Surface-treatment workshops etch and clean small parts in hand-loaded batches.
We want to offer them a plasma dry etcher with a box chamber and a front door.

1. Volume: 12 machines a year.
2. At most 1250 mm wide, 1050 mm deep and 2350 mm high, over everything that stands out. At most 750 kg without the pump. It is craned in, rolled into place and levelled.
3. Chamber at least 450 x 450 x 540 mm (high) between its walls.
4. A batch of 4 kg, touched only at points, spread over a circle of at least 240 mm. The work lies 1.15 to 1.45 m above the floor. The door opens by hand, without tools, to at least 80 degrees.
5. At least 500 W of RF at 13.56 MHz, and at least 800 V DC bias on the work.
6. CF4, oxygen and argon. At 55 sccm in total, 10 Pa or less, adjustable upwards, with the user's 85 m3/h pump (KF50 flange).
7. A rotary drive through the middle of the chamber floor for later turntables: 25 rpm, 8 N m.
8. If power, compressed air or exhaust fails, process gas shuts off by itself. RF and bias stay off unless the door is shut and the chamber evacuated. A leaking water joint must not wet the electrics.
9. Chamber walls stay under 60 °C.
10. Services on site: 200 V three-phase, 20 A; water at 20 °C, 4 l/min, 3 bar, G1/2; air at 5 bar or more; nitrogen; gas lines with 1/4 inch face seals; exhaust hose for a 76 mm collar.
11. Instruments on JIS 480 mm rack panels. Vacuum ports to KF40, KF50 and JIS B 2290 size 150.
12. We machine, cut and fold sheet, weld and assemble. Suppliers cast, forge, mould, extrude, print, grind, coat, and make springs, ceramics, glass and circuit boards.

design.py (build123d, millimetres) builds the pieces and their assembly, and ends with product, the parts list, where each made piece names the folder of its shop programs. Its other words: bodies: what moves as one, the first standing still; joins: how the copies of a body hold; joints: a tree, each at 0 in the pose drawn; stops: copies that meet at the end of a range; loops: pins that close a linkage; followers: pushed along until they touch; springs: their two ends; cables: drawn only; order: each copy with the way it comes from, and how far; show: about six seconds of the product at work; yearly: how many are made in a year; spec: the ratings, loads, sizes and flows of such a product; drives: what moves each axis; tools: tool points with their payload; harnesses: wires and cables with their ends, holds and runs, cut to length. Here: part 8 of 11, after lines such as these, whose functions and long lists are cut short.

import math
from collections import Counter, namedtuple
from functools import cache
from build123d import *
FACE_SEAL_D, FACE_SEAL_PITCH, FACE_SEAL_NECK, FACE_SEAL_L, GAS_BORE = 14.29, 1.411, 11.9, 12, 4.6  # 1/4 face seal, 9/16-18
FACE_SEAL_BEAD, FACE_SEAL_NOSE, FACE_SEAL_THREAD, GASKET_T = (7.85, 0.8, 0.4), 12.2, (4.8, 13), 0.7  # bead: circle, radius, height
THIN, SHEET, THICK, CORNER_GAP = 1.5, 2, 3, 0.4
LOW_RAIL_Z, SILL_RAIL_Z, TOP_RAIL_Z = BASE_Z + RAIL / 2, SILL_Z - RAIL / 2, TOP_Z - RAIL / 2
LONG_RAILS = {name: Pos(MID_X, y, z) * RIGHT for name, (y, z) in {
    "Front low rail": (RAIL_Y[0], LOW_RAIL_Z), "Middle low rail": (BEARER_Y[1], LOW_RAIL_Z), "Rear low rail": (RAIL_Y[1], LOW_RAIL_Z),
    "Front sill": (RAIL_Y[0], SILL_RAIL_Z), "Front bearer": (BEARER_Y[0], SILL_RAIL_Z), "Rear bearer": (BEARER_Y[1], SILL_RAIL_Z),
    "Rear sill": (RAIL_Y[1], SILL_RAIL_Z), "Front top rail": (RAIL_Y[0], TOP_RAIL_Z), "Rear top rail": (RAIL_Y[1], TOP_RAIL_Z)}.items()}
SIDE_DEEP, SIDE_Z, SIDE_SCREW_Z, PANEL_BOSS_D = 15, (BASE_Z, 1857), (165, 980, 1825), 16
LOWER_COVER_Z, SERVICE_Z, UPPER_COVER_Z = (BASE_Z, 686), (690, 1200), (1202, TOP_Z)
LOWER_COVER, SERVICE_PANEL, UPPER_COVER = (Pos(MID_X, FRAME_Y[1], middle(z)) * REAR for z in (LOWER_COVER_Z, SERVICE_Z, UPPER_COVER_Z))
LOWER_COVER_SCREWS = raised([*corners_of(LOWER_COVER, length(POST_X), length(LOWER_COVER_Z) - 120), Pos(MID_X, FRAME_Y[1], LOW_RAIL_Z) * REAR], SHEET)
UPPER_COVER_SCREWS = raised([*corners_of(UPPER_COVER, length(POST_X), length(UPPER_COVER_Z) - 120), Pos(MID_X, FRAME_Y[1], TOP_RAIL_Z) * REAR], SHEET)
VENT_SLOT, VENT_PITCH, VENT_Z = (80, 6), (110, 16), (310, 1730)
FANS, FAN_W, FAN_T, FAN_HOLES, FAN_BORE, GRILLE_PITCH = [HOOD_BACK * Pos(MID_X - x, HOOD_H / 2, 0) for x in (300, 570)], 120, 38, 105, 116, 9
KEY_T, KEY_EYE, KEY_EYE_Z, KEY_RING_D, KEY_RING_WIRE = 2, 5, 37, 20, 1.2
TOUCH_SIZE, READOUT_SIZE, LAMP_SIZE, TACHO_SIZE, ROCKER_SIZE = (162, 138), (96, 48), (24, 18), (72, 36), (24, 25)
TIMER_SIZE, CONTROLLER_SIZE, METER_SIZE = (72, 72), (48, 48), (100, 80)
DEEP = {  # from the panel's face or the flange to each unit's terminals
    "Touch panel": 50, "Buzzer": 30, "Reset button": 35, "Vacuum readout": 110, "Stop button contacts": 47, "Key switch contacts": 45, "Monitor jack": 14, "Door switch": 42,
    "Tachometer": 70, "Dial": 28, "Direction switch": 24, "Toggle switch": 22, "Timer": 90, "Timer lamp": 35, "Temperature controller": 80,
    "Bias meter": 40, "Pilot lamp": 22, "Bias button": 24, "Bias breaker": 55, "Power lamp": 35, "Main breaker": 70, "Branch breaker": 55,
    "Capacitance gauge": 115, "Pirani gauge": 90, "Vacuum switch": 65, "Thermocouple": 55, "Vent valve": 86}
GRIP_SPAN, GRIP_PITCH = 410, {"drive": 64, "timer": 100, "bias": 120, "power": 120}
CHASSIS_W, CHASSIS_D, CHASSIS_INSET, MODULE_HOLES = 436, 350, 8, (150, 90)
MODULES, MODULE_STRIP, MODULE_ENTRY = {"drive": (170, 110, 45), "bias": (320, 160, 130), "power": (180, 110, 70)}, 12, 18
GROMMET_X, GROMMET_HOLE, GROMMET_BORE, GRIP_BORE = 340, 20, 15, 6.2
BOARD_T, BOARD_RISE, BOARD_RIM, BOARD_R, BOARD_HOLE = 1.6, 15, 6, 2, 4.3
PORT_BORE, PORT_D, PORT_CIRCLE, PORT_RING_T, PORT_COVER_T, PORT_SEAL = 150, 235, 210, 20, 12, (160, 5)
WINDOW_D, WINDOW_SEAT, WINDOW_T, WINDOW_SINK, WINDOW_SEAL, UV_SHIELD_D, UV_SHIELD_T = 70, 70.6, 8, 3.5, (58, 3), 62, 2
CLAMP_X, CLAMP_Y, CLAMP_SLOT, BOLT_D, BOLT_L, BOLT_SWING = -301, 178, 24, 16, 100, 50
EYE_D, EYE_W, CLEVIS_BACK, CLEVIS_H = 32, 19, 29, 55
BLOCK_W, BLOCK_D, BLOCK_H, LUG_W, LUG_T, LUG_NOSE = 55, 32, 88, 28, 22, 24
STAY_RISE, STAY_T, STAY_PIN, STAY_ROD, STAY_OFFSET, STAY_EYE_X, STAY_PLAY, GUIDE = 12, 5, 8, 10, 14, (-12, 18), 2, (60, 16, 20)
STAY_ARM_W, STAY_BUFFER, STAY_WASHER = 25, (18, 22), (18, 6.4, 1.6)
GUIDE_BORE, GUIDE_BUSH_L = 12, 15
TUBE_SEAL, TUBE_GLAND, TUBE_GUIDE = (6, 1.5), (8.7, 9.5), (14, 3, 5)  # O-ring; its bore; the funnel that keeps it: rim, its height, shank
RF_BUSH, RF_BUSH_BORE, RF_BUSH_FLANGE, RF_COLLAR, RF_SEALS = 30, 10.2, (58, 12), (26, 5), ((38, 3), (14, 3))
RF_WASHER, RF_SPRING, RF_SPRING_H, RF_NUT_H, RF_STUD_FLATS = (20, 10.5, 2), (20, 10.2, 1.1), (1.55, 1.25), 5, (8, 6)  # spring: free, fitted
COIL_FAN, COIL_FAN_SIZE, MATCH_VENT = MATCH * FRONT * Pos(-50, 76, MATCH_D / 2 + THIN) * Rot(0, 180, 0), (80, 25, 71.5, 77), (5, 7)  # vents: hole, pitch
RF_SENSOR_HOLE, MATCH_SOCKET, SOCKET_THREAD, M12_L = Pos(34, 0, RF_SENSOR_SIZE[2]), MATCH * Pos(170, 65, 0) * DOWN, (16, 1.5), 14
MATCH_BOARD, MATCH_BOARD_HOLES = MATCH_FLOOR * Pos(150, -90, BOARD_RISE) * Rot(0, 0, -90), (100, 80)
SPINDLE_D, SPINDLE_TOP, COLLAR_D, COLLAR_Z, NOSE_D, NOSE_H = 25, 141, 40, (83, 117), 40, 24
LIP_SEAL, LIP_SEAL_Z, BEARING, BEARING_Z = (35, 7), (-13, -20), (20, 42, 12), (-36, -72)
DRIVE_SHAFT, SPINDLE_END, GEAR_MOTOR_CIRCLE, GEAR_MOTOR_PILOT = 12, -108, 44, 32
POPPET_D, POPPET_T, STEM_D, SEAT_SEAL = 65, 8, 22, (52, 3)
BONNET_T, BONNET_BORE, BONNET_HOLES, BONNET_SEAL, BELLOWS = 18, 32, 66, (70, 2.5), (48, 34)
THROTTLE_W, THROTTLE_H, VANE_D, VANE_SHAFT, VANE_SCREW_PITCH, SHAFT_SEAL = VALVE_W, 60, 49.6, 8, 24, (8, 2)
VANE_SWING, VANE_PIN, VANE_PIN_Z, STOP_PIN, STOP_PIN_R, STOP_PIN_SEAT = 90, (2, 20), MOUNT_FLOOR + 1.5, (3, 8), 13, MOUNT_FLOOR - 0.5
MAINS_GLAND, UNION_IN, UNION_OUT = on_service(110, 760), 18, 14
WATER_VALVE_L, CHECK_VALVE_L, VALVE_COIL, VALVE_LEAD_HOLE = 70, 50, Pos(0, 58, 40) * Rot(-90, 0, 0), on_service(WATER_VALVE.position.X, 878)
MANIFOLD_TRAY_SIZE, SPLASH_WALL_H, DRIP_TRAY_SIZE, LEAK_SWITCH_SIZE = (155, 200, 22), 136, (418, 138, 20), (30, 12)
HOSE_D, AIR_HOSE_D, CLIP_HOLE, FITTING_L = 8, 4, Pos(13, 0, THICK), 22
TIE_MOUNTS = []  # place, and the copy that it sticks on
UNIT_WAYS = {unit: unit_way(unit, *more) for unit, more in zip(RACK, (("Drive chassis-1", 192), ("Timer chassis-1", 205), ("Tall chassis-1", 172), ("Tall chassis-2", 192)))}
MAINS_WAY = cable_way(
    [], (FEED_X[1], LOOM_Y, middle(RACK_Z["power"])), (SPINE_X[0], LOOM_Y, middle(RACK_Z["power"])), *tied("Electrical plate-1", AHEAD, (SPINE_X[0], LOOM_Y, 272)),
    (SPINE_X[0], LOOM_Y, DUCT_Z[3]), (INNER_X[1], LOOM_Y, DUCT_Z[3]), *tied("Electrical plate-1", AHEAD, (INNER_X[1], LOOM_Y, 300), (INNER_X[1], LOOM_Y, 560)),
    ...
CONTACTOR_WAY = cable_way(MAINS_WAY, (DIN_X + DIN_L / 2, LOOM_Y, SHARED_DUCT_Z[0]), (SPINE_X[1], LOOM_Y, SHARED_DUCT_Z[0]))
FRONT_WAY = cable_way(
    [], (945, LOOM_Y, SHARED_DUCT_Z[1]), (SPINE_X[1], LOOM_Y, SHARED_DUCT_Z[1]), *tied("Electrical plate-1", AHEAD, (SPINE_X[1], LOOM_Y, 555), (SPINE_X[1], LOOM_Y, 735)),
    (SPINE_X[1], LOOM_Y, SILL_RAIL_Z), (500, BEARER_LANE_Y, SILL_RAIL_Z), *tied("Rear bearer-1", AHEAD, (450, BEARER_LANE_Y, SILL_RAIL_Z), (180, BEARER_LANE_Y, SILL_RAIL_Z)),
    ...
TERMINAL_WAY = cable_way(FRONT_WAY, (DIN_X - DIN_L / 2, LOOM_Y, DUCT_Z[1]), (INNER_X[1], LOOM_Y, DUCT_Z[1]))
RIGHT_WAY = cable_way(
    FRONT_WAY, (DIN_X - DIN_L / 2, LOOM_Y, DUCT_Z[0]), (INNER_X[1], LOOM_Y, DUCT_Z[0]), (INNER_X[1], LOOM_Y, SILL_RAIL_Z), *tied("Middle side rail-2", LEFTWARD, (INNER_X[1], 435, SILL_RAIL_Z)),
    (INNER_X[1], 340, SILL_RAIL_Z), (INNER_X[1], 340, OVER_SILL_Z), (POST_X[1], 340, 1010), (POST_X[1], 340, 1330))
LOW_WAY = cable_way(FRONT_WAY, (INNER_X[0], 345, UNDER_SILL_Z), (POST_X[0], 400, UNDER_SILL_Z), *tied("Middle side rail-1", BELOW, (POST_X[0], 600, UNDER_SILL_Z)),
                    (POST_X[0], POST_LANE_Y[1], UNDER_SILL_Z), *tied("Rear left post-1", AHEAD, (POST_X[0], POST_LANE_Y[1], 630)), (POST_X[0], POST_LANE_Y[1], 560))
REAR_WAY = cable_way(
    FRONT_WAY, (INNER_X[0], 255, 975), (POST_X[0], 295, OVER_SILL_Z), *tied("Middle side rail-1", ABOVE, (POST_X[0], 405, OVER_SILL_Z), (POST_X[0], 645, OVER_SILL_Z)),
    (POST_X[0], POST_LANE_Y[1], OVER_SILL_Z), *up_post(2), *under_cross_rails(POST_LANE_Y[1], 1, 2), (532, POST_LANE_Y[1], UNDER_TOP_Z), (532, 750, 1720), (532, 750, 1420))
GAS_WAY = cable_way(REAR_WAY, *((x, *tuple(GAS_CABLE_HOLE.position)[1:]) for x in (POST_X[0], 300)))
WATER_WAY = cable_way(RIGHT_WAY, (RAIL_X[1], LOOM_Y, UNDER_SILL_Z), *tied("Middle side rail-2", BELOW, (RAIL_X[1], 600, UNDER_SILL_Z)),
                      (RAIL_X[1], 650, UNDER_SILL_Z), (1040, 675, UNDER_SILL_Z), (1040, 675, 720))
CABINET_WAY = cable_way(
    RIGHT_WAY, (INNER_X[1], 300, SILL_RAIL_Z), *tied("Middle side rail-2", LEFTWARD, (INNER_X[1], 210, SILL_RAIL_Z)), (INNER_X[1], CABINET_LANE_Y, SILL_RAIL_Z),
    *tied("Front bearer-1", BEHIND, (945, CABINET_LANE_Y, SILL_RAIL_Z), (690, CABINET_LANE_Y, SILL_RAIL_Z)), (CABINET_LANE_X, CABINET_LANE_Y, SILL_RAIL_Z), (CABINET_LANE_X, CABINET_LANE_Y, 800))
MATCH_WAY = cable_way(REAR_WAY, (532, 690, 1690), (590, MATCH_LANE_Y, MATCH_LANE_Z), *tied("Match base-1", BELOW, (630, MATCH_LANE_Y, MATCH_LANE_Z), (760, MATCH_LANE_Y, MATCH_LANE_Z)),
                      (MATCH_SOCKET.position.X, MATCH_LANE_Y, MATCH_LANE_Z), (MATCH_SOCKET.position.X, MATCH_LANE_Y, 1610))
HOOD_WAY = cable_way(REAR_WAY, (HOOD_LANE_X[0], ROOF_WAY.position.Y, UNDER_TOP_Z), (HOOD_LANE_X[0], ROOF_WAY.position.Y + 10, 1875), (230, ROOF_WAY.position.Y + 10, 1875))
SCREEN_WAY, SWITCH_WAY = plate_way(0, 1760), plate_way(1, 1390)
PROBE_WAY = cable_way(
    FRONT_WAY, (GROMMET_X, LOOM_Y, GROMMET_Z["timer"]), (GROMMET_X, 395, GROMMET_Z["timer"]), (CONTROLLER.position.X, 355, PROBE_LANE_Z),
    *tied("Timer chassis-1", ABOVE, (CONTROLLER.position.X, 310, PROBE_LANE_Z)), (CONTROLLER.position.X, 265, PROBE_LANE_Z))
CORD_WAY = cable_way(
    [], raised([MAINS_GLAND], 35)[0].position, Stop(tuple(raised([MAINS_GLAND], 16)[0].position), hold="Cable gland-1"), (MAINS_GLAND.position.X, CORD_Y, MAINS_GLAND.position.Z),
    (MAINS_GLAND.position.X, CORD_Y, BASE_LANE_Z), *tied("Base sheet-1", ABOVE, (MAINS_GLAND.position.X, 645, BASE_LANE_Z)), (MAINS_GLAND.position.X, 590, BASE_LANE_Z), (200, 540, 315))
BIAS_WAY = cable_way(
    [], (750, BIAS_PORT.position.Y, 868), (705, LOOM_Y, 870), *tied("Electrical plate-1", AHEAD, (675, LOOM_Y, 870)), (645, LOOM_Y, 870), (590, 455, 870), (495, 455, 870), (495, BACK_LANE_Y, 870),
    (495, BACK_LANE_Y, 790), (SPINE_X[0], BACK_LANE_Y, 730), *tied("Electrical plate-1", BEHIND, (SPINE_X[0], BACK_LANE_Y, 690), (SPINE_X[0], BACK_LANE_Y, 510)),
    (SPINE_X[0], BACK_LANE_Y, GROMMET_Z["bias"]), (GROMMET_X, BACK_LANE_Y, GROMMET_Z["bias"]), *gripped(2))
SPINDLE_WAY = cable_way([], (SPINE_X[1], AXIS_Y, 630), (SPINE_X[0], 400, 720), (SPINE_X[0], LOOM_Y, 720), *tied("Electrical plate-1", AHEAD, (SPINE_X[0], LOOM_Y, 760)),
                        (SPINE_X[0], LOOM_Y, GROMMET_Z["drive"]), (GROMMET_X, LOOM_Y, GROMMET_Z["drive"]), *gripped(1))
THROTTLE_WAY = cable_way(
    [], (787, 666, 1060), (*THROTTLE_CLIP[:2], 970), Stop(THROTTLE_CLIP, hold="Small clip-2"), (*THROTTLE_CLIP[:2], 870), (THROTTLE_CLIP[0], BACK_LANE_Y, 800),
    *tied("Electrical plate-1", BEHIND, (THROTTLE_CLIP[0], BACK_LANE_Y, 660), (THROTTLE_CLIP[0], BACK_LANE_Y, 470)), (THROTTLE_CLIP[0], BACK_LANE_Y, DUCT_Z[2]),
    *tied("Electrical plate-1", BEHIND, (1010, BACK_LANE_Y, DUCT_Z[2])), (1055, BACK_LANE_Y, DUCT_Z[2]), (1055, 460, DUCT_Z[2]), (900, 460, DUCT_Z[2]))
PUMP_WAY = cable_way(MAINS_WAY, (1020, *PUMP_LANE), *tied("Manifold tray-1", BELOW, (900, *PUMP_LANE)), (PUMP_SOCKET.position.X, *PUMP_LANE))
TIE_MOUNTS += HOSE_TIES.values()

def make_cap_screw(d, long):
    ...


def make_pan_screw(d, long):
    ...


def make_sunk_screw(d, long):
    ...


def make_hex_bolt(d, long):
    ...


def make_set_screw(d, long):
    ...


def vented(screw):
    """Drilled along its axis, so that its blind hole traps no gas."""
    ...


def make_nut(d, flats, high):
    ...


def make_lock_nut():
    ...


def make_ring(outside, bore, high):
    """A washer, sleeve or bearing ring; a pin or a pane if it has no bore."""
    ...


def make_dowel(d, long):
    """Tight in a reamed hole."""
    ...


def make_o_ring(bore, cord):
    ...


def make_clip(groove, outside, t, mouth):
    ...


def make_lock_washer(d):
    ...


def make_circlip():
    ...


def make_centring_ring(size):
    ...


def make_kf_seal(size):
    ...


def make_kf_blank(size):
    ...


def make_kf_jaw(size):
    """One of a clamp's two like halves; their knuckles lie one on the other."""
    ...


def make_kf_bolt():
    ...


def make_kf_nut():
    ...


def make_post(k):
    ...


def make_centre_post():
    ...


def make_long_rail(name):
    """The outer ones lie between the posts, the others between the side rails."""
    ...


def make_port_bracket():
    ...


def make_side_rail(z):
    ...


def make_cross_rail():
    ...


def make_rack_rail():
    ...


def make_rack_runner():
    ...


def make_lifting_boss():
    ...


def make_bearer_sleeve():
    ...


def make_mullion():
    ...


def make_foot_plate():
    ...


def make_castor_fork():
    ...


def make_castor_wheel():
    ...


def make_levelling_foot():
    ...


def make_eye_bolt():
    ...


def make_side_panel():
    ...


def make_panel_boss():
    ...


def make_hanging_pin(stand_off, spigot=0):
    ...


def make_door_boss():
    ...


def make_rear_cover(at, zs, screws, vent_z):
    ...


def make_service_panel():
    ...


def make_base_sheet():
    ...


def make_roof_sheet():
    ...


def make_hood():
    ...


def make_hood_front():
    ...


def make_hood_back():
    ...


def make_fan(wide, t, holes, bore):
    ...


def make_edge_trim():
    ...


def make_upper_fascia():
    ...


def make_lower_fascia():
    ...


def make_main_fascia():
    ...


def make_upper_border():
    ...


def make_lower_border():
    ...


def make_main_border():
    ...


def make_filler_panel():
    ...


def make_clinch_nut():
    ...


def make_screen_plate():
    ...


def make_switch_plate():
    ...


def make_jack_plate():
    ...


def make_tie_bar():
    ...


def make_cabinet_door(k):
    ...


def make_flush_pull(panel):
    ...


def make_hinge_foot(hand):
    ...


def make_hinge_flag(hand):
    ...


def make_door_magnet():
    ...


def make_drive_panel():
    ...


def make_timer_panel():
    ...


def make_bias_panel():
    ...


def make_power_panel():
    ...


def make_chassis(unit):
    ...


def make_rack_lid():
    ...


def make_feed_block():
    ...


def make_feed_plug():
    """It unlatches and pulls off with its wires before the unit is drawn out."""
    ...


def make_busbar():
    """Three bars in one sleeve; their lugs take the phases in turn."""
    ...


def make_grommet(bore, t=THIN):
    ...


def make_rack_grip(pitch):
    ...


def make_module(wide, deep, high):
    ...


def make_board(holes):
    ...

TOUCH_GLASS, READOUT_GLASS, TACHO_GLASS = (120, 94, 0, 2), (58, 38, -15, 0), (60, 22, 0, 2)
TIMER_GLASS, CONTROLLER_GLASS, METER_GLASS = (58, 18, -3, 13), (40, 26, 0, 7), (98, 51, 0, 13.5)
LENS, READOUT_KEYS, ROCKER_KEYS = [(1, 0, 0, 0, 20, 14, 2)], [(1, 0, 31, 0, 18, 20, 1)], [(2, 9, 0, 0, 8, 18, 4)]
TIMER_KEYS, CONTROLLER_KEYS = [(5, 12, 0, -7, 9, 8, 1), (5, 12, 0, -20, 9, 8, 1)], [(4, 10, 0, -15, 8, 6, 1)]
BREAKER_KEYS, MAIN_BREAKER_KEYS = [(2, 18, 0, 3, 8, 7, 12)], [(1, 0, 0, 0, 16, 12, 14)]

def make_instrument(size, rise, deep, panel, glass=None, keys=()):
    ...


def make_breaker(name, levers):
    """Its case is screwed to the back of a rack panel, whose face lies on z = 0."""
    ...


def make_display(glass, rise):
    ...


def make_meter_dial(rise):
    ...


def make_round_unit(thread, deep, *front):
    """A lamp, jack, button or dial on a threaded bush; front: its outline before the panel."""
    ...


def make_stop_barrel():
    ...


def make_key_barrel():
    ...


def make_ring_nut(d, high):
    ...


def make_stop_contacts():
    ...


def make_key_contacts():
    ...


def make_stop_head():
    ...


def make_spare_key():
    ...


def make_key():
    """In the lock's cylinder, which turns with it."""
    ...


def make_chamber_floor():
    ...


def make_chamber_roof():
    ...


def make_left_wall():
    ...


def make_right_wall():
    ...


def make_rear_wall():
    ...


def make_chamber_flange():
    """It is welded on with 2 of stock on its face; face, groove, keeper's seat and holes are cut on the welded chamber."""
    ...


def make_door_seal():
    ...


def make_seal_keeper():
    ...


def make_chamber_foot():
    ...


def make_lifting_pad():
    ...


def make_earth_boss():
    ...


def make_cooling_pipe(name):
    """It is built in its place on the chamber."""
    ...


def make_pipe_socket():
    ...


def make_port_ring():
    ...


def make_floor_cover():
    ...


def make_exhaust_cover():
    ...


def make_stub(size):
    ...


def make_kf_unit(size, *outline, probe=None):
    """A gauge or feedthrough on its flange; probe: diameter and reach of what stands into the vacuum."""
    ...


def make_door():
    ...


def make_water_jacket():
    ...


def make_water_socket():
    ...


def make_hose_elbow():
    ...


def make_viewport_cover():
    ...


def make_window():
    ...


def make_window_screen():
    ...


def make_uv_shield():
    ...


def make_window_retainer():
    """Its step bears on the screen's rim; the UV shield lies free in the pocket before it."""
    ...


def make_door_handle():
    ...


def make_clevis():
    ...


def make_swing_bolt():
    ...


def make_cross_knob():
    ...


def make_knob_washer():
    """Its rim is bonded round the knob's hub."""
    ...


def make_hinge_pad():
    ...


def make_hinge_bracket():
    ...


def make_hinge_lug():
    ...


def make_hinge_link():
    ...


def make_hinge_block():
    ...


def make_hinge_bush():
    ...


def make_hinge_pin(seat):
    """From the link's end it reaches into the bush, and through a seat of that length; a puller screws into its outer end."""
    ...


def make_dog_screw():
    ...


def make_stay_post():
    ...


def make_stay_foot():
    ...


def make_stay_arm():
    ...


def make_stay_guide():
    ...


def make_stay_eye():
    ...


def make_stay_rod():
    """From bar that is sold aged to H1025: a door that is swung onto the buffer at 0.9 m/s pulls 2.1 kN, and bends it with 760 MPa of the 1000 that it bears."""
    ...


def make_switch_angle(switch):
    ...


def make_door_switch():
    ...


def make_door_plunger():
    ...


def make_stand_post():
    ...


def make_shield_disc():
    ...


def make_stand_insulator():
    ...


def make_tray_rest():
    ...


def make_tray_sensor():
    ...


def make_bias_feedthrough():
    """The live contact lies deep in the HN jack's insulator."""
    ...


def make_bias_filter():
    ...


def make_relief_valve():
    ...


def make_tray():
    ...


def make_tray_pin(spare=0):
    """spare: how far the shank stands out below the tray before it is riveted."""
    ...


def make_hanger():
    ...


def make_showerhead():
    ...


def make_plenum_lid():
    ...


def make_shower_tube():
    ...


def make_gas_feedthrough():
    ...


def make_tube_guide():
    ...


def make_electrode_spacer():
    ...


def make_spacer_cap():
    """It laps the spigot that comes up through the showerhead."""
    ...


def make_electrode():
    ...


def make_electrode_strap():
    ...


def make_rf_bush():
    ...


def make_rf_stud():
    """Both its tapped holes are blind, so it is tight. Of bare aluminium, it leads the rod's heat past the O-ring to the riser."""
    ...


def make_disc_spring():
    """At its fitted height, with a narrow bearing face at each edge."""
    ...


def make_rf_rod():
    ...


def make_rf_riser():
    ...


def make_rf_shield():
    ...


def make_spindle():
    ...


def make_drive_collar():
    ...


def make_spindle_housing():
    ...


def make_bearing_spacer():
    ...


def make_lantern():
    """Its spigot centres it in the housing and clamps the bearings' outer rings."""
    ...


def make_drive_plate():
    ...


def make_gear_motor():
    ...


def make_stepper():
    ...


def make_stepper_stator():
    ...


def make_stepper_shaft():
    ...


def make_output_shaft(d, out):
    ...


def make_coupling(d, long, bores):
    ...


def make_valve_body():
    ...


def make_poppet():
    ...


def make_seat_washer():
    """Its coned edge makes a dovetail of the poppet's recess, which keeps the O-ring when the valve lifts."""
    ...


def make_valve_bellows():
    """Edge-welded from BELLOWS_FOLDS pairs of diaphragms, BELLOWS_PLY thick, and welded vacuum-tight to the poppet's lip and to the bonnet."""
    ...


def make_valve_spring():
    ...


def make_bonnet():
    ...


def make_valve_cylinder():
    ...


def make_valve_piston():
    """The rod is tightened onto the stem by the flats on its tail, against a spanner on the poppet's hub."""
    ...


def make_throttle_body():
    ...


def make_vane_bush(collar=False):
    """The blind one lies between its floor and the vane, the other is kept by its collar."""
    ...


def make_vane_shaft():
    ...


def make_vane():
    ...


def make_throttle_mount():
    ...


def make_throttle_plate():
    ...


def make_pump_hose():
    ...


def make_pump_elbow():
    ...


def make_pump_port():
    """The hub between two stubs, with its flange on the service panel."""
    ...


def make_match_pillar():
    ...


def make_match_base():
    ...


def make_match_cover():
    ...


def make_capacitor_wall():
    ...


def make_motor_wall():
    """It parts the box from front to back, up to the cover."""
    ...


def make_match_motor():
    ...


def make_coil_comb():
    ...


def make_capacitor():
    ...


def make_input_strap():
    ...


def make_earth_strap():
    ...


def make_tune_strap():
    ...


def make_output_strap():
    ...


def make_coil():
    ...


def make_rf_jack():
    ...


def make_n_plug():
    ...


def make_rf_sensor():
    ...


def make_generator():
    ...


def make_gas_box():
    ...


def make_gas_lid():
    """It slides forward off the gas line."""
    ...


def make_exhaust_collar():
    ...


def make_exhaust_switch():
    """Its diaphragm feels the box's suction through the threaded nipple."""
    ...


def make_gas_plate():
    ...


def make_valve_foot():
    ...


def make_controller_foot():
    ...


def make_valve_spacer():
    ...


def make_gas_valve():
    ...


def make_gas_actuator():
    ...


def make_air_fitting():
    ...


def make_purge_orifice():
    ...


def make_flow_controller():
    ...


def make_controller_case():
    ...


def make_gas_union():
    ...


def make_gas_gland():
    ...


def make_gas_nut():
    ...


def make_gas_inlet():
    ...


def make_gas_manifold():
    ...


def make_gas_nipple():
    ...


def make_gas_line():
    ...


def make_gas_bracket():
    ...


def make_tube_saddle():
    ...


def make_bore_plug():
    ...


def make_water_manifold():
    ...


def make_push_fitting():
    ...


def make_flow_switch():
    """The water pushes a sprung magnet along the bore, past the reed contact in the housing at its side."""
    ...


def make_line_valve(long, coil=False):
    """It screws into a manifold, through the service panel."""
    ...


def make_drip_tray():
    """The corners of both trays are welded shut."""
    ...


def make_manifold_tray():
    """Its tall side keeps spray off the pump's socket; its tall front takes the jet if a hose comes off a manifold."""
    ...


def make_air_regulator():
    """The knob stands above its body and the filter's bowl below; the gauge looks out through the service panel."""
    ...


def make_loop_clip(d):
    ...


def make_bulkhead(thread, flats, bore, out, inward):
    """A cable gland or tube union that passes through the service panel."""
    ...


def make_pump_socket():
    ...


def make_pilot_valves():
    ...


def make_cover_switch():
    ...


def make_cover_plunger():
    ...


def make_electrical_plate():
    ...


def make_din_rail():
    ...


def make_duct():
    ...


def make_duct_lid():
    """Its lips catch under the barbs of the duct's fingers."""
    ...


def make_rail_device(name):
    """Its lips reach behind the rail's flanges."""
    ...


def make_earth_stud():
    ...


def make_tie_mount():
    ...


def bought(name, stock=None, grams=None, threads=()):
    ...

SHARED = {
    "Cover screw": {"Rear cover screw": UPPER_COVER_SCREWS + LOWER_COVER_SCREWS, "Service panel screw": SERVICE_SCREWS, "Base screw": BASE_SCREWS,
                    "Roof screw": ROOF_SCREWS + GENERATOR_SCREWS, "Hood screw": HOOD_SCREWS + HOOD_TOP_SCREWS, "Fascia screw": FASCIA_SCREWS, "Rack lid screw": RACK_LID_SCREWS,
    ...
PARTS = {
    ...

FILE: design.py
    "Tie mount": ([at for at, _ in TIE_MOUNTS], bought("self-adhesive cable tie mount 28 x 28", ("PA6", "white plastic"), 2)),
}


def copies(name, piece):
    return [at * piece for at in PARTS[name][0]]


if __name__ == "__main__":
    assembly = Compound(children=[
        *copies("Front left post", make_post(0)),  # Front left post
        *copies("Front right post", make_post(1)),  # Front right post
        *copies("Rear left post", make_post(2)),  # Rear left post
        *copies("Rear right post", make_post(3)),  # Rear right post
        *copies("Centre post", make_centre_post()),  # Centre post
        LONG_RAILS["Front low rail"] * make_long_rail("Front low rail"),  # Front low rail-1
        LONG_RAILS["Middle low rail"] * make_long_rail("Middle low rail"),  # Middle low rail-1
        LONG_RAILS["Rear low rail"] * make_long_rail("Rear low rail"),  # Rear low rail-1
        LONG_RAILS["Front sill"] * make_long_rail("Front sill"),  # Front sill-1
        LONG_RAILS["Front bearer"] * make_long_rail("Front bearer"),  # Front bearer-1
        LONG_RAILS["Rear bearer"] * make_long_rail("Rear bearer"),  # Rear bearer-1
        LONG_RAILS["Rear sill"] * make_long_rail("Rear sill"),  # Rear sill-1
        LONG_RAILS["Front top rail"] * make_long_rail("Front top rail"),  # Front top rail-1
        LONG_RAILS["Rear top rail"] * make_long_rail("Rear top rail"),  # Rear top rail-1
        *copies("Low side rail", make_side_rail(LOW_RAIL_Z)),  # Low side rail
        *copies("Middle side rail", make_side_rail(SILL_RAIL_Z)),  # Middle side rail
        *copies("Top side rail", make_side_rail(TOP_RAIL_Z)),  # Top side rail
        *copies("Cross rail", make_cross_rail()),  # Cross rail
        *copies("Port bracket", make_port_bracket()),  # Port bracket
        *copies("Rack rail", make_rack_rail()),  # Rack rail
        *copies("Rack runner", make_rack_runner()),  # Rack runner
        *copies("Lifting boss", make_lifting_boss()),  # Lifting boss
        *copies("Bearer sleeve", make_bearer_sleeve()),  # Bearer sleeve
        *copies("Mullion", make_mullion()),  # Mullion
        *copies("Foot plate", make_foot_plate()),  # Foot plate
        *copies("Castor fork", make_castor_fork()),  # Castor fork
        *copies("Castor wheel", make_castor_wheel()),  # Castor wheel
        *copies("Castor bolt", make_hex_bolt(8, 12)),  # Castor bolt
        *copies("Levelling foot", make_levelling_foot()),  # Levelling foot
        *copies("Foot nut", make_nut(16, 24, 14.8)),  # Foot nut
        *copies("Eye bolt", make_eye_bolt()),  # Eye bolt
        *copies("Side panel", make_side_panel()),  # Side panel
        *copies("Panel boss", make_panel_boss()),  # Panel boss
        *copies("Side pin", make_hanging_pin(SIDE_DEEP - SHEET)),  # Side pin
        *copies("Side panel screw", make_pan_screw(5, 25)),  # Side panel screw
        *copies("Upper rear cover", make_rear_cover(UPPER_COVER, UPPER_COVER_Z, UPPER_COVER_SCREWS, VENT_Z[1])),  # Upper rear cover
        *copies("Lower rear cover", make_rear_cover(LOWER_COVER, LOWER_COVER_Z, LOWER_COVER_SCREWS, VENT_Z[0])),  # Lower rear cover
        *copies("Cover pin", make_hanging_pin(0, SHEET)),  # Cover pin
        *copies("Cover pull", make_flush_pull(SHEET)),  # Cover pull
        *copies("Cover screw", make_pan_screw(5, 12)),  # Cover screw
        *copies("Service panel", make_service_panel()),  # Service panel
        *copies("Base sheet", make_base_sheet()),  # Base sheet
        *copies("Roof sheet", make_roof_sheet()),  # Roof sheet
        *copies("Edge trim", make_edge_trim()),  # Edge trim
        *copies("Hood", make_hood()),  # Hood
        *copies("Hood front", make_hood_front()),  # Hood front
        *copies("Hood back", make_hood_back()),  # Hood back
        *copies("Fan", make_fan(FAN_W, FAN_T, FAN_HOLES, FAN_BORE)),  # Fan
        *copies("Pan screw M4x10", make_pan_screw(4, 10)),  # Pan screw M4x10
        *copies("Upper fascia", make_upper_fascia()),  # Upper fascia
        *copies("Lower fascia", make_lower_fascia()),  # Lower fascia
        *copies("Main fascia", make_main_fascia()),  # Main fascia
        *copies("Upper border", make_upper_border()),  # Upper border
        *copies("Lower border", make_lower_border()),  # Lower border
        *copies("Main border", make_main_border()),  # Main border
        *copies("Filler panel", make_filler_panel()),  # Filler panel
        *copies("Filler screw", make_pan_screw(4, 8)),  # Filler screw
        *copies("Clinch nut", make_clinch_nut()),  # Clinch nut
        *copies("Left cabinet door", make_cabinet_door(0)),  # Left cabinet door
        *copies("Right cabinet door", make_cabinet_door(1)),  # Right cabinet door
        *copies("Door boss", make_door_boss()),  # Door boss
        *copies("Flush pull", make_flush_pull(THIN)),  # Flush pull
        *copies("Left hinge foot", make_hinge_foot(1)),  # Left hinge foot
        *copies("Left hinge flag", make_hinge_flag(1)),  # Left hinge flag
        *copies("Right hinge foot", make_hinge_foot(-1)),  # Right hinge foot
        *copies("Right hinge flag", make_hinge_flag(-1)),  # Right hinge flag
        *copies("Sunk screw M4x8", make_sunk_screw(4, 8)),  # Sunk screw M4x8
        *copies("Door magnet", make_door_magnet()),  # Door magnet
        *copies("Screen plate", make_screen_plate()),  # Screen plate
        *copies("Switch plate", make_switch_plate()),  # Switch plate
        *copies("Front screw", make_pan_screw(5, 10)),  # Front screw
        *copies("Tie bar", make_tie_bar()),  # Tie bar
        *copies("Pan screw M3x8", make_pan_screw(3, 8)),  # Pan screw M3x8
        *copies("Jack plate", make_jack_plate()),  # Jack plate
        *copies("Monitor jack", make_round_unit(8, DEEP["Monitor jack"], (13, 0), (13, 2), (9.6, 2), (9.6, 8), (5, 8), (5, 3))),  # Monitor jack
        *copies("Panel nut M8", make_nut(8, 11, 2)),  # Panel nut M8
        *copies("Touch panel", make_instrument(TOUCH_SIZE, 6, DEEP["Touch panel"], SHEET, TOUCH_GLASS)),  # Touch panel
        *copies("Touch screen", make_display(TOUCH_GLASS, 6)),  # Touch screen
        *copies("Buzzer", make_round_unit(16, DEEP["Buzzer"], (20, 0), (20, 5), (17, 8))),  # Buzzer
        *copies("Panel nut M16", make_nut(16, 19, 3)),  # Panel nut M16
        *copies("Reset button", make_instrument(LAMP_SIZE, 5, DEEP["Reset button"], SHEET, keys=LENS)),  # Reset button
        *copies("Vacuum readout", make_instrument(READOUT_SIZE, 5, DEEP["Vacuum readout"], SHEET, READOUT_GLASS, READOUT_KEYS)),  # Vacuum readout
        *copies("Readout display", make_display(READOUT_GLASS, 5)),  # Readout display
        *copies("Stop button barrel", make_stop_barrel()),  # Stop button barrel
        *copies("Stop button head", make_stop_head()),  # Stop button head
        *copies("Stop button nut", make_ring_nut(29, 6)),  # Stop button nut
        *copies("Stop button contacts", make_stop_contacts()),  # Stop button contacts
        *copies("Key switch barrel", make_key_barrel()),  # Key switch barrel
        *copies("Key", make_key()),  # Key
        *copies("Key ring", make_o_ring(KEY_RING_D - KEY_RING_WIRE, KEY_RING_WIRE)),  # Key ring
        *copies("Spare key", make_spare_key()),  # Spare key
        *copies("Key switch nut", make_ring_nut(28.6, 5)),  # Key switch nut
        *copies("Key switch contacts", make_key_contacts()),  # Key switch contacts
        *copies("Drive panel", make_drive_panel()),  # Drive panel
        *copies("Timer panel", make_timer_panel()),  # Timer panel
        *copies("Bias panel", make_bias_panel()),  # Bias panel
        *copies("Power panel", make_power_panel()),  # Power panel
        *copies("Drive chassis", make_chassis("drive")),  # Drive chassis
        *copies("Timer chassis", make_chassis("timer")),  # Timer chassis
        *copies("Tall chassis", make_chassis("bias")),  # Tall chassis
        *copies("Rack lid", make_rack_lid()),  # Rack lid
        *copies("Feed block", make_feed_block()),  # Feed block
        *copies("Feed plug", make_feed_plug()),  # Feed plug
        *copies("Grommet", make_grommet(GROMMET_BORE)),  # Grommet
        *copies("Grip grommet", make_grommet(GRIP_BORE)),  # Grip grommet
        *copies("Short grip", make_rack_grip(GRIP_PITCH["drive"])),  # Short grip
        *copies("Middle grip", make_rack_grip(GRIP_PITCH["timer"])),  # Middle grip
        *copies("Long grip", make_rack_grip(GRIP_PITCH["bias"])),  # Long grip
        *copies("Tachometer", make_instrument(TACHO_SIZE, 5, DEEP["Tachometer"], THICK, TACHO_GLASS)),  # Tachometer
        *copies("Tachometer display", make_display(TACHO_GLASS, 5)),  # Tachometer display
        *copies("Dial", make_round_unit(8, DEEP["Dial"], (24, 0), (24, 7), (21, 10), (15, 10), (14, 23))),  # Dial
        *copies("Direction switch", make_instrument(ROCKER_SIZE, 2, DEEP["Direction switch"], THICK, keys=ROCKER_KEYS)),  # Direction switch
        *copies("Toggle switch", make_round_unit(8, DEEP["Toggle switch"], (12, 0), (12, 2), (6, 2), (6, 7), (2.5, 7), (3.5, 18))),  # Toggle switch
        *copies("Timer", make_instrument(TIMER_SIZE, 6, DEEP["Timer"], THICK, TIMER_GLASS, TIMER_KEYS)),  # Timer
        *copies("Timer display", make_display(TIMER_GLASS, 6)),  # Timer display
        *copies("Timer lamp", make_instrument(LAMP_SIZE, 5, DEEP["Timer lamp"], THICK, keys=LENS)),  # Timer lamp
        *copies("Temperature controller", make_instrument(CONTROLLER_SIZE, 6, DEEP["Temperature controller"], THICK, CONTROLLER_GLASS, CONTROLLER_KEYS)),  # Temperature controller
        *copies("Controller display", make_display(CONTROLLER_GLASS, 6)),  # Controller display
        *copies("Bias meter", make_instrument(METER_SIZE, 14, DEEP["Bias meter"], THICK, METER_GLASS)),  # Bias meter
        *copies("Meter dial", make_meter_dial(14)),  # Meter dial
        *copies("Pilot lamp", make_round_unit(8, DEEP["Pilot lamp"], (10, 0), (9, 2), (5, 2), (4, 4))),  # Pilot lamp
        *copies("Bias button", make_round_unit(8, DEEP["Bias button"], (15, 0), (15, 4), (10, 4), (10, 8))),  # Bias button
        *copies("Bias breaker", make_breaker("Bias breaker", BREAKER_KEYS)),  # Bias breaker
        *copies("Power lamp", make_instrument(LAMP_SIZE, 5, DEEP["Power lamp"], THICK, keys=LENS)),  # Power lamp
        *copies("Main breaker", make_breaker("Main breaker", MAIN_BREAKER_KEYS)),  # Main breaker
        *copies("Branch breaker", make_breaker("Branch breaker", BREAKER_KEYS)),  # Branch breaker
        *copies("Busbar", make_busbar()),  # Busbar
        *copies("Speed controller", make_module(*MODULES["drive"])),  # Speed controller
        *copies("Bias supply", make_module(*MODULES["bias"])),  # Bias supply
        *copies("Mains filter", make_module(*MODULES["power"])),  # Mains filter
        *copies("Pan screw M4x8", make_pan_screw(4, 8)),  # Pan screw M4x8
        *copies("Interlock board", make_board(MODULE_HOLES)),  # Interlock board
        *copies("Board standoff", make_nut(4, 7, BOARD_RISE)),  # Board standoff
        *copies("Chamber floor", make_chamber_floor()),  # Chamber floor
        *copies("Chamber roof", make_chamber_roof()),  # Chamber roof
        *copies("Left wall", make_left_wall()),  # Left wall
        *copies("Right wall", make_right_wall()),  # Right wall
        *copies("Rear wall", make_rear_wall()),  # Rear wall
        *copies("Chamber flange", make_chamber_flange()),  # Chamber flange
        *copies("Chamber foot", make_chamber_foot()),  # Chamber foot
        *copies("Chamber bolt", make_hex_bolt(10, 70)),  # Chamber bolt
        *copies("Lifting pad", make_lifting_pad()),  # Lifting pad
        *copies("Earth boss", make_earth_boss()),  # Earth boss
        *copies("Left cooling pipe", make_cooling_pipe("Left cooling pipe")),  # Left cooling pipe
        *copies("Roof cooling pipe", make_cooling_pipe("Roof cooling pipe")),  # Roof cooling pipe
        *copies("Right cooling pipe", make_cooling_pipe("Right cooling pipe")),  # Right cooling pipe
        *copies("Pipe socket", make_pipe_socket()),  # Pipe socket
        *copies("Door seal", make_door_seal()),  # Door seal
        *copies("Seal keeper", make_seal_keeper()),  # Seal keeper
        *copies("Keeper screw", vented(make_sunk_screw(3, 8))),  # Keeper screw
        *copies("Port ring", make_port_ring()),  # Port ring
        *copies("Port seal", make_o_ring(*PORT_SEAL)),  # Port seal
        *copies("Port bolt", make_hex_bolt(10, 25)),  # Port bolt
        *copies("Exhaust cover", make_exhaust_cover()),  # Exhaust cover
        *copies("KF40 stub", make_stub(40)),  # KF40 stub
        *copies("KF50 stub", make_stub(50)),  # KF50 stub
        *copies("KF40 ring", make_centring_ring(40)),  # KF40 ring
        *copies("KF40 seal", make_kf_seal(40)),  # KF40 seal
        *copies("KF40 clamp jaw", make_kf_jaw(40)),  # KF40 clamp jaw
        *copies("KF40 clamp bolt", make_kf_bolt()),  # KF40 clamp bolt
        *copies("KF40 clamp nut", make_kf_nut()),  # KF40 clamp nut
        *copies("KF50 ring", make_centring_ring(50)),  # KF50 ring
        *copies("KF50 seal", make_kf_seal(50)),  # KF50 seal
        *copies("KF50 clamp jaw", make_kf_jaw(50)),  # KF50 clamp jaw
        *copies("KF50 clamp bolt", make_kf_bolt()),  # KF50 clamp bolt
        *copies("KF50 clamp nut", make_kf_nut()),  # KF50 clamp nut
        *copies("Relief valve", make_relief_valve()),  # Relief valve
        *copies("KF50 blank", make_kf_blank(50)),  # KF50 blank
        *copies("Capacitance gauge", make_kf_unit(40, (20, 30), (55, 30), (55, DEEP["Capacitance gauge"]))),  # Capacitance gauge
        *copies("Pirani gauge", make_kf_unit(40, (20, 30), (42, 30), (42, DEEP["Pirani gauge"]))),  # Pirani gauge
        *copies("Vacuum switch", make_kf_unit(40, (20, 25), (38, 25), (38, DEEP["Vacuum switch"]))),  # Vacuum switch
        *copies("Vent valve", make_kf_unit(40, (20, 22), (36, 22), (36, 72), (12, 72), (12, DEEP["Vent valve"]))),  # Vent valve
        *copies("Thermocouple", make_kf_unit(40, (16, 30), (24, 30), (24, DEEP["Thermocouple"]), probe=(3, 60))),  # Thermocouple
        *copies("Bias feedthrough", make_bias_feedthrough()),  # Bias feedthrough
        *copies("Bias filter", make_bias_filter()),  # Bias filter
        *copies("Door", make_door()),  # Door
        *copies("Water jacket", make_water_jacket()),  # Water jacket
        *copies("Water socket", make_water_socket()),  # Water socket
        *copies("Hose elbow", make_hose_elbow()),  # Hose elbow
        *copies("Viewport cover", make_viewport_cover()),  # Viewport cover
        *copies("Window seal", make_o_ring(*WINDOW_SEAL)),  # Window seal
        *copies("Window", make_window()),  # Window
        *copies("Window screen", make_window_screen()),  # Window screen
        *copies("UV shield", make_uv_shield()),  # UV shield
        *copies("Window retainer", make_window_retainer()),  # Window retainer
        *copies("Retainer screw", make_sunk_screw(4, 16)),  # Retainer screw
        *copies("Door handle", make_door_handle()),  # Door handle
        *copies("Handle screw", make_cap_screw(8, 25)),  # Handle screw
        *copies("Clevis", make_clevis()),  # Clevis
        *copies("Clevis pin", make_ring(BOLT_D + 0.02, 0, CLEVIS_H)),  # Clevis pin
        *copies("Clevis screw", make_cap_screw(5, 50)),  # Clevis screw
        *copies("Swing bolt", make_swing_bolt()),  # Swing bolt
        *copies("Cross knob", make_cross_knob()),  # Cross knob
        *copies("Knob washer", make_knob_washer()),  # Knob washer
        *copies("Hinge pad", make_hinge_pad()),  # Hinge pad
        *copies("Hinge bracket", make_hinge_bracket()),  # Hinge bracket
        *copies("Hinge lug", make_hinge_lug()),  # Hinge lug
        *copies("Bracket bolt", make_cap_screw(10, 35)),  # Bracket bolt
        *copies("Hinge link", make_hinge_link()),  # Hinge link
        *copies("Hinge block", make_hinge_block()),  # Hinge block
        *copies("Hinge bush", make_hinge_bush()),  # Hinge bush
        *copies("Hinge pin", make_hinge_pin(LUG_T)),  # Hinge pin
        *copies("Door pin", make_hinge_pin(BLOCK_H)),  # Door pin
        *copies("Pin set screw", make_dog_screw()),  # Pin set screw
        *copies("Tilt screw", make_set_screw(8, 30)),  # Tilt screw
        *copies("Stay post", make_stay_post()),  # Stay post
        *copies("Stay foot", make_stay_foot()),  # Stay foot
        *copies("Stay arm", make_stay_arm()),  # Stay arm
        *copies("Stay guide", make_stay_guide()),  # Stay guide
        *copies("Stay bush", make_ring(GUIDE_BORE + 0.04, STAY_ROD + 0.08, GUIDE_BUSH_L)),  # Stay bush
        *copies("Stay eye", make_stay_eye()),  # Stay eye
        *copies("Stay rod", make_stay_rod()),  # Stay rod
        *copies("Stay buffer", make_ring(STAY_BUFFER[0], STAY_ROD + 0.5, STAY_BUFFER[1])),  # Stay buffer
        *copies("Stay washer", make_ring(*STAY_WASHER)),  # Stay washer
        *copies("Stay nut", make_lock_nut()),  # Stay nut
        *copies("Stay clip", make_clip(6, 12, 0.7, 5.3)),  # Stay clip
        *copies("Switch bracket", make_switch_angle(switch=True)),  # Switch bracket
        *copies("Striker", make_switch_angle(switch=False)),  # Striker
        *copies("Door switch", make_door_switch()),  # Door switch
        *copies("Door plunger", make_door_plunger()),  # Door plunger
        *copies("Panel nut M12", make_nut(12, 15, 3)),  # Panel nut M12
        *copies("Stand post", make_stand_post()),  # Stand post
        *copies("Shield disc", make_shield_disc()),  # Shield disc
        *copies("Stand insulator", make_stand_insulator()),  # Stand insulator
        *copies("Tray rest", make_tray_rest()),  # Tray rest
        *copies("Rest screw", vented(make_sunk_screw(5, 20))),  # Rest screw
        *copies("Tray sensor", make_tray_sensor()),  # Tray sensor
        *copies("Tray", make_tray()),  # Tray
        *copies("Tray pin", make_tray_pin()),  # Tray pin
        *copies("Hanger", make_hanger()),  # Hanger
        *copies("Hanger screw", vented(make_cap_screw(4, 12))),  # Hanger screw
        *copies("Showerhead", make_showerhead()),  # Showerhead
        *copies("Plenum lid", make_plenum_lid()),  # Plenum lid
        *copies("Shower tube", make_shower_tube()),  # Shower tube
        *copies("Gas feedthrough", make_gas_feedthrough()),  # Gas feedthrough
        *copies("Tube seal", make_o_ring(*TUBE_SEAL)),  # Tube seal
        *copies("Tube guide", make_tube_guide()),  # Tube guide
        *copies("Electrode spacer", make_electrode_spacer()),  # Electrode spacer
        *copies("Spacer screw", make_pan_screw(4, 40)),  # Spacer screw
        *copies("Spacer cap", make_spacer_cap()),  # Spacer cap
        *copies("Lock washer M4", make_lock_washer(4)),  # Lock washer M4
        *copies("Spacer nut", make_nut(4, 7, 3.2)),  # Spacer nut
        *copies("Electrode", make_electrode()),  # Electrode
        *copies("Electrode strap", make_electrode_strap()),  # Electrode strap
        *copies("Vented screw", vented(make_pan_screw(4, 8))),  # Vented screw
        *copies("RF bush", make_rf_bush()),  # RF bush
        *copies("RF bush seal", make_o_ring(*RF_SEALS[0])),  # RF bush seal
        *copies("RF rod seal", make_o_ring(*RF_SEALS[1])),  # RF rod seal
        *copies("RF stud", make_rf_stud()),  # RF stud
        *copies("RF rod", make_rf_rod()),  # RF rod
        *copies("RF riser", make_rf_riser()),  # RF riser
        *copies("RF rod washer", make_ring(*RF_WASHER)),  # RF rod washer
        *copies("RF spring washer", make_disc_spring()),  # RF spring washer
        *copies("RF rod nut", make_nut(10, 16, RF_NUT_H)),  # RF rod nut
        *copies("RF shield", make_rf_shield()),  # RF shield
        *copies("Cap screw M5x16", make_cap_screw(5, 16)),  # Cap screw M5x16
        *copies("Floor cover", make_floor_cover()),  # Floor cover
        *copies("Spindle housing", make_spindle_housing()),  # Spindle housing
        *copies("Lip seal", make_ring(LIP_SEAL[0] + 0.1, SPINDLE_D - 0.4, LIP_SEAL[1])),  # Lip seal
        *copies("Bearing outer ring", make_ring(BEARING[1], 27.2, BEARING[2])),  # Bearing outer ring
        *copies("Bearing inner ring", make_ring(27, BEARING[0], BEARING[2])),  # Bearing inner ring
        *copies("Bearing spacer", make_bearing_spacer()),  # Bearing spacer
        *copies("Spindle", make_spindle()),  # Spindle
        *copies("Spindle circlip", make_circlip()),  # Spindle circlip
        *copies("Drive collar", make_drive_collar()),  # Drive collar
        *copies("Collar screw", make_set_screw(6, 8)),  # Collar screw
        *copies("Lantern", make_lantern()),  # Lantern
        *copies("Drive plate", make_drive_plate()),  # Drive plate
        *copies("Lantern screw", make_cap_screw(5, 90)),  # Lantern screw
        *copies("Spindle coupling", make_coupling(40, 44, (DRIVE_SHAFT, DRIVE_SHAFT))),  # Spindle coupling
        *copies("Gear motor", make_gear_motor()),  # Gear motor
        *copies("Gear motor shaft", make_output_shaft(DRIVE_SHAFT, 32)),  # Gear motor shaft
        *copies("Valve body", make_valve_body()),  # Valve body
        *copies("Poppet", make_poppet()),  # Poppet
        *copies("Seat seal", make_o_ring(*SEAT_SEAL)),  # Seat seal
        *copies("Seat washer", make_seat_washer()),  # Seat washer
        *copies("Valve bellows", make_valve_bellows()),  # Valve bellows
        *copies("Valve spring", make_valve_spring()),  # Valve spring
        *copies("Bonnet", make_bonnet()),  # Bonnet
        *copies("Bonnet seal", make_o_ring(*BONNET_SEAL)),  # Bonnet seal
        *copies("Bonnet screw", make_cap_screw(6, 30)),  # Bonnet screw
        *copies("Valve cylinder", make_valve_cylinder()),  # Valve cylinder
        *copies("Valve piston", make_valve_piston()),  # Valve piston
        *copies("Cylinder screw", make_cap_screw(6, 80)),  # Cylinder screw
        *copies("Throttle body", make_throttle_body()),  # Throttle body
        *copies("Vane bush", make_vane_bush()),  # Vane bush
        *copies("Gland bush", make_vane_bush(collar=True)),  # Gland bush
        *copies("Vane shaft", make_vane_shaft()),  # Vane shaft
        *copies("Vane", make_vane()),  # Vane
        *copies("Vane lock washer", make_lock_washer(3)),  # Vane lock washer
        *copies("Vane screw", make_pan_screw(3, 6)),  # Vane screw
        *copies("Vane pin", make_dowel(*VANE_PIN)),  # Vane pin
        *copies("Vane shaft seal", make_o_ring(*SHAFT_SEAL)),  # Vane shaft seal
        *copies("Throttle mount", make_throttle_mount()),  # Throttle mount
        *copies("Stop pin", make_dowel(*STOP_PIN)),  # Stop pin
        *copies("Throttle plate", make_throttle_plate()),  # Throttle plate
        *copies("Mount screw", make_cap_screw(4, 55)),  # Mount screw
        *copies("Throttle coupling", make_coupling(20, 30, (5, VANE_SHAFT - 0.05))),  # Throttle coupling
        *copies("Stepper", make_stepper()),  # Stepper
        *copies("Stepper stator", make_stepper_stator()),  # Stepper stator
        *copies("Stepper shaft", make_stepper_shaft()),  # Stepper shaft
        *copies("Pump hose", make_pump_hose()),  # Pump hose
        *copies("Pump elbow", make_pump_elbow()),  # Pump elbow
        *copies("Pump port", make_pump_port()),  # Pump port

        *copies("Match pillar", make_match_pillar()),  # Match pillar
        *copies("Match base", make_match_base()),  # Match base
        *copies("Cap screw M4x16", make_cap_screw(4, 16)),  # Cap screw M4x16
        *copies("Match cover", make_match_cover()),  # Match cover
        *copies("Coil fan", make_fan(*COIL_FAN_SIZE)),  # Coil fan
        *copies("Capacitor wall", make_capacitor_wall()),  # Capacitor wall
        *copies("Motor wall", make_motor_wall()),  # Motor wall
        *copies("Capacitor", make_capacitor()),  # Capacitor
        *copies("Capacitor shaft", make_output_shaft(6, 22)),  # Capacitor shaft
        *copies("Capacitor screw", make_cap_screw(6, 20)),  # Capacitor screw
        *copies("Match motor", make_match_motor()),  # Match motor
        *copies("Match stator", make_stepper_stator()),  # Match stator
        *copies("Match shaft", make_stepper_shaft()),  # Match shaft
        *copies("Insulating coupling", make_coupling(20, 36, (5, 6))),  # Insulating coupling
        *copies("Match motor screw", make_cap_screw(3, 12)),  # Match motor screw
        *copies("Input strap", make_input_strap()),  # Input strap
        *copies("Earth strap", make_earth_strap()),  # Earth strap
        *copies("Tune strap", make_tune_strap()),  # Tune strap
        *copies("Output strap", make_output_strap()),  # Output strap
        *copies("Match coil", make_coil()),  # Match coil
        *copies("Coil comb", make_coil_comb()),  # Coil comb
        *copies("RF jack", make_rf_jack()),  # RF jack
        *copies("N plug", make_n_plug()),  # N plug
        *copies("RF sensor", make_rf_sensor()),  # RF sensor
        *copies("Match socket", make_round_unit(SOCKET_THREAD[0], M12_L, (20, 0), (20, 4), (12, 4), (12, M12_L))),  # Match socket
        *copies("Match board", make_board(MATCH_BOARD_HOLES)),  # Match board
        *copies("RF generator", make_generator()),  # RF generator
        *copies("Gas plate", make_gas_plate()),  # Gas plate
        *copies("Gas box", make_gas_box()),  # Gas box
        *copies("Gas box lid", make_gas_lid()),  # Gas box lid
        *copies("Exhaust collar", make_exhaust_collar()),  # Exhaust collar
        *copies("Exhaust switch", make_exhaust_switch()),  # Exhaust switch
        *copies("Relief union", make_bulkhead(16, 19, HOSE_D, UNION_OUT, UNION_IN)),  # Relief union
        *copies("Valve foot", make_valve_foot()),  # Valve foot
        *copies("Controller foot", make_controller_foot()),  # Controller foot
        *copies("Gas manifold", make_gas_manifold()),  # Gas manifold
        *copies("Gas nipple", make_gas_nipple()),  # Gas nipple
        *copies("Bore plug", make_bore_plug()),  # Bore plug
        *copies("Gas union", make_gas_union()),  # Gas union
        *copies("Valve spacer", make_valve_spacer()),  # Valve spacer
        *copies("Gas valve", make_gas_valve()),  # Gas valve
        *copies("Gas actuator", make_gas_actuator()),  # Gas actuator
        *copies("Air fitting", make_air_fitting()),  # Air fitting
        *copies("Purge orifice", make_purge_orifice()),  # Purge orifice
        *copies("Gas valve screw", make_sunk_screw(5, 10)),  # Gas valve screw
        *copies("Flow controller", make_flow_controller()),  # Flow controller
        *copies("Flow controller case", make_controller_case()),  # Flow controller case
        *copies("Gas inlet", make_gas_inlet()),  # Gas inlet
        *copies("Gas inlet nut", make_nut(FACE_SEAL_D, 19, 4)),  # Gas inlet nut
        *copies("Gas gasket", make_ring(11.9, 5.6, GASKET_T)),  # Gas gasket
        *copies("Gas gland", make_gas_gland()),  # Gas gland
        *copies("Gas nut", make_gas_nut()),  # Gas nut
        *copies("Gas line", make_gas_line()),  # Gas line
        *copies("Gas bracket", make_gas_bracket()),  # Gas bracket
        *copies("Tube saddle", make_tube_saddle()),  # Tube saddle
        *copies("Water manifold", make_water_manifold()),  # Water manifold
        *copies("Water fitting", make_push_fitting()),  # Water fitting
        *copies("Water valve", make_line_valve(WATER_VALVE_L, coil=True)),  # Water valve
        *copies("Check valve", make_line_valve(CHECK_VALVE_L)),  # Check valve
        *copies("Panel grommet", make_grommet(GRIP_BORE, THICK)),  # Panel grommet
        *copies("Drip tray", make_drip_tray()),  # Drip tray
        *copies("Manifold tray", make_manifold_tray()),  # Manifold tray
        *copies("Leak switch", make_ring(LEAK_SWITCH_SIZE[0], 0, LEAK_SWITCH_SIZE[1])),  # Leak switch
        *copies("Flow switch", make_flow_switch()),  # Flow switch
        *copies("Hose clip", make_loop_clip(HOSE_D)),  # Hose clip
        *copies("Small clip", make_loop_clip(AIR_HOSE_D)),  # Small clip
        *copies("Pilot valves", make_pilot_valves()),  # Pilot valves
        *copies("Air regulator", make_air_regulator()),  # Air regulator
        *copies("Tube union", make_bulkhead(14, 17, 6, UNION_OUT, UNION_IN)),  # Tube union
        *copies("Tube union nut", make_nut(14, 17, 4)),  # Tube union nut
        *copies("Cable gland", make_bulkhead(25, 33, 14, 32, 10)),  # Cable gland
        *copies("Gland nut", make_nut(25, 32, 6)),  # Gland nut
        *copies("Pump socket", make_pump_socket()),  # Pump socket
        *copies("Cover switch", make_cover_switch()),  # Cover switch
        *copies("Cover plunger", make_cover_plunger()),  # Cover plunger
        *copies("Cover switch screw", make_pan_screw(4, 35)),  # Cover switch screw
        *copies("Electrical plate", make_electrical_plate()),  # Electrical plate
        *copies("DIN rail", make_din_rail()),  # DIN rail
        *copies("Wiring duct", make_duct()),  # Wiring duct
        *copies("Duct lid", make_duct_lid()),  # Duct lid
        *copies("PLC", make_rail_device("PLC")),  # PLC
        *copies("PLC extension", make_rail_device("PLC extension")),  # PLC extension
        *copies("Control supply", make_rail_device("Control supply")),  # Control supply
        *copies("Motor supply", make_rail_device("Motor supply")),  # Motor supply
        *copies("Pump breaker", make_rail_device("Pump breaker")),  # Pump breaker
        *copies("Contactor", make_rail_device("Contactor")),  # Contactor
        *copies("Safety relay", make_rail_device("Safety relay")),  # Safety relay
        *copies("Throttle driver", make_rail_device("Throttle driver")),  # Throttle driver
        *copies("Terminal", make_rail_device("Terminal")),  # Terminal
        *copies("Fuse block", make_rail_device("Fuse block")),  # Fuse block
        *copies("End stop", make_rail_device("End stop")),  # End stop
        *copies("Earth screw", make_pan_screw(5, 10)),  # Earth screw
        *copies("Earth stud", make_earth_stud()),  # Earth stud
        *copies("Earth nut", make_nut(5, 8, 4.7)),  # Earth nut
        *copies("Tie mount", make_tie_mount()),  # Tie mount
    ])


# ======== How it goes together and moves ========
COPIES = {name: [f"{name}-{k}" for k in range(1, len(places) + 1)] for name, (places, _) in PARTS.items()}
for piece, uses in SHARED.items():
    in_turn = iter(COPIES[piece])
    COPIES |= {use: [next(in_turn) for _ in places] for use, places in uses.items()}


def point(at):
    return [round(v, 2) for v in at.position]


def axis(at):
    return [round(v, 4) + 0 for v in Plane(at).z_dir]


def each(*names):
    """Copies: "Pin" is all of that piece or use, "Pin-2" one, ("Pin", 2, 4) the second to the fourth."""
    return [copy for name in names for copy in (COPIES[name[0]][name[1] - 1:name[2]] if isinstance(name, tuple) else COPIES.get(name, [name]))]
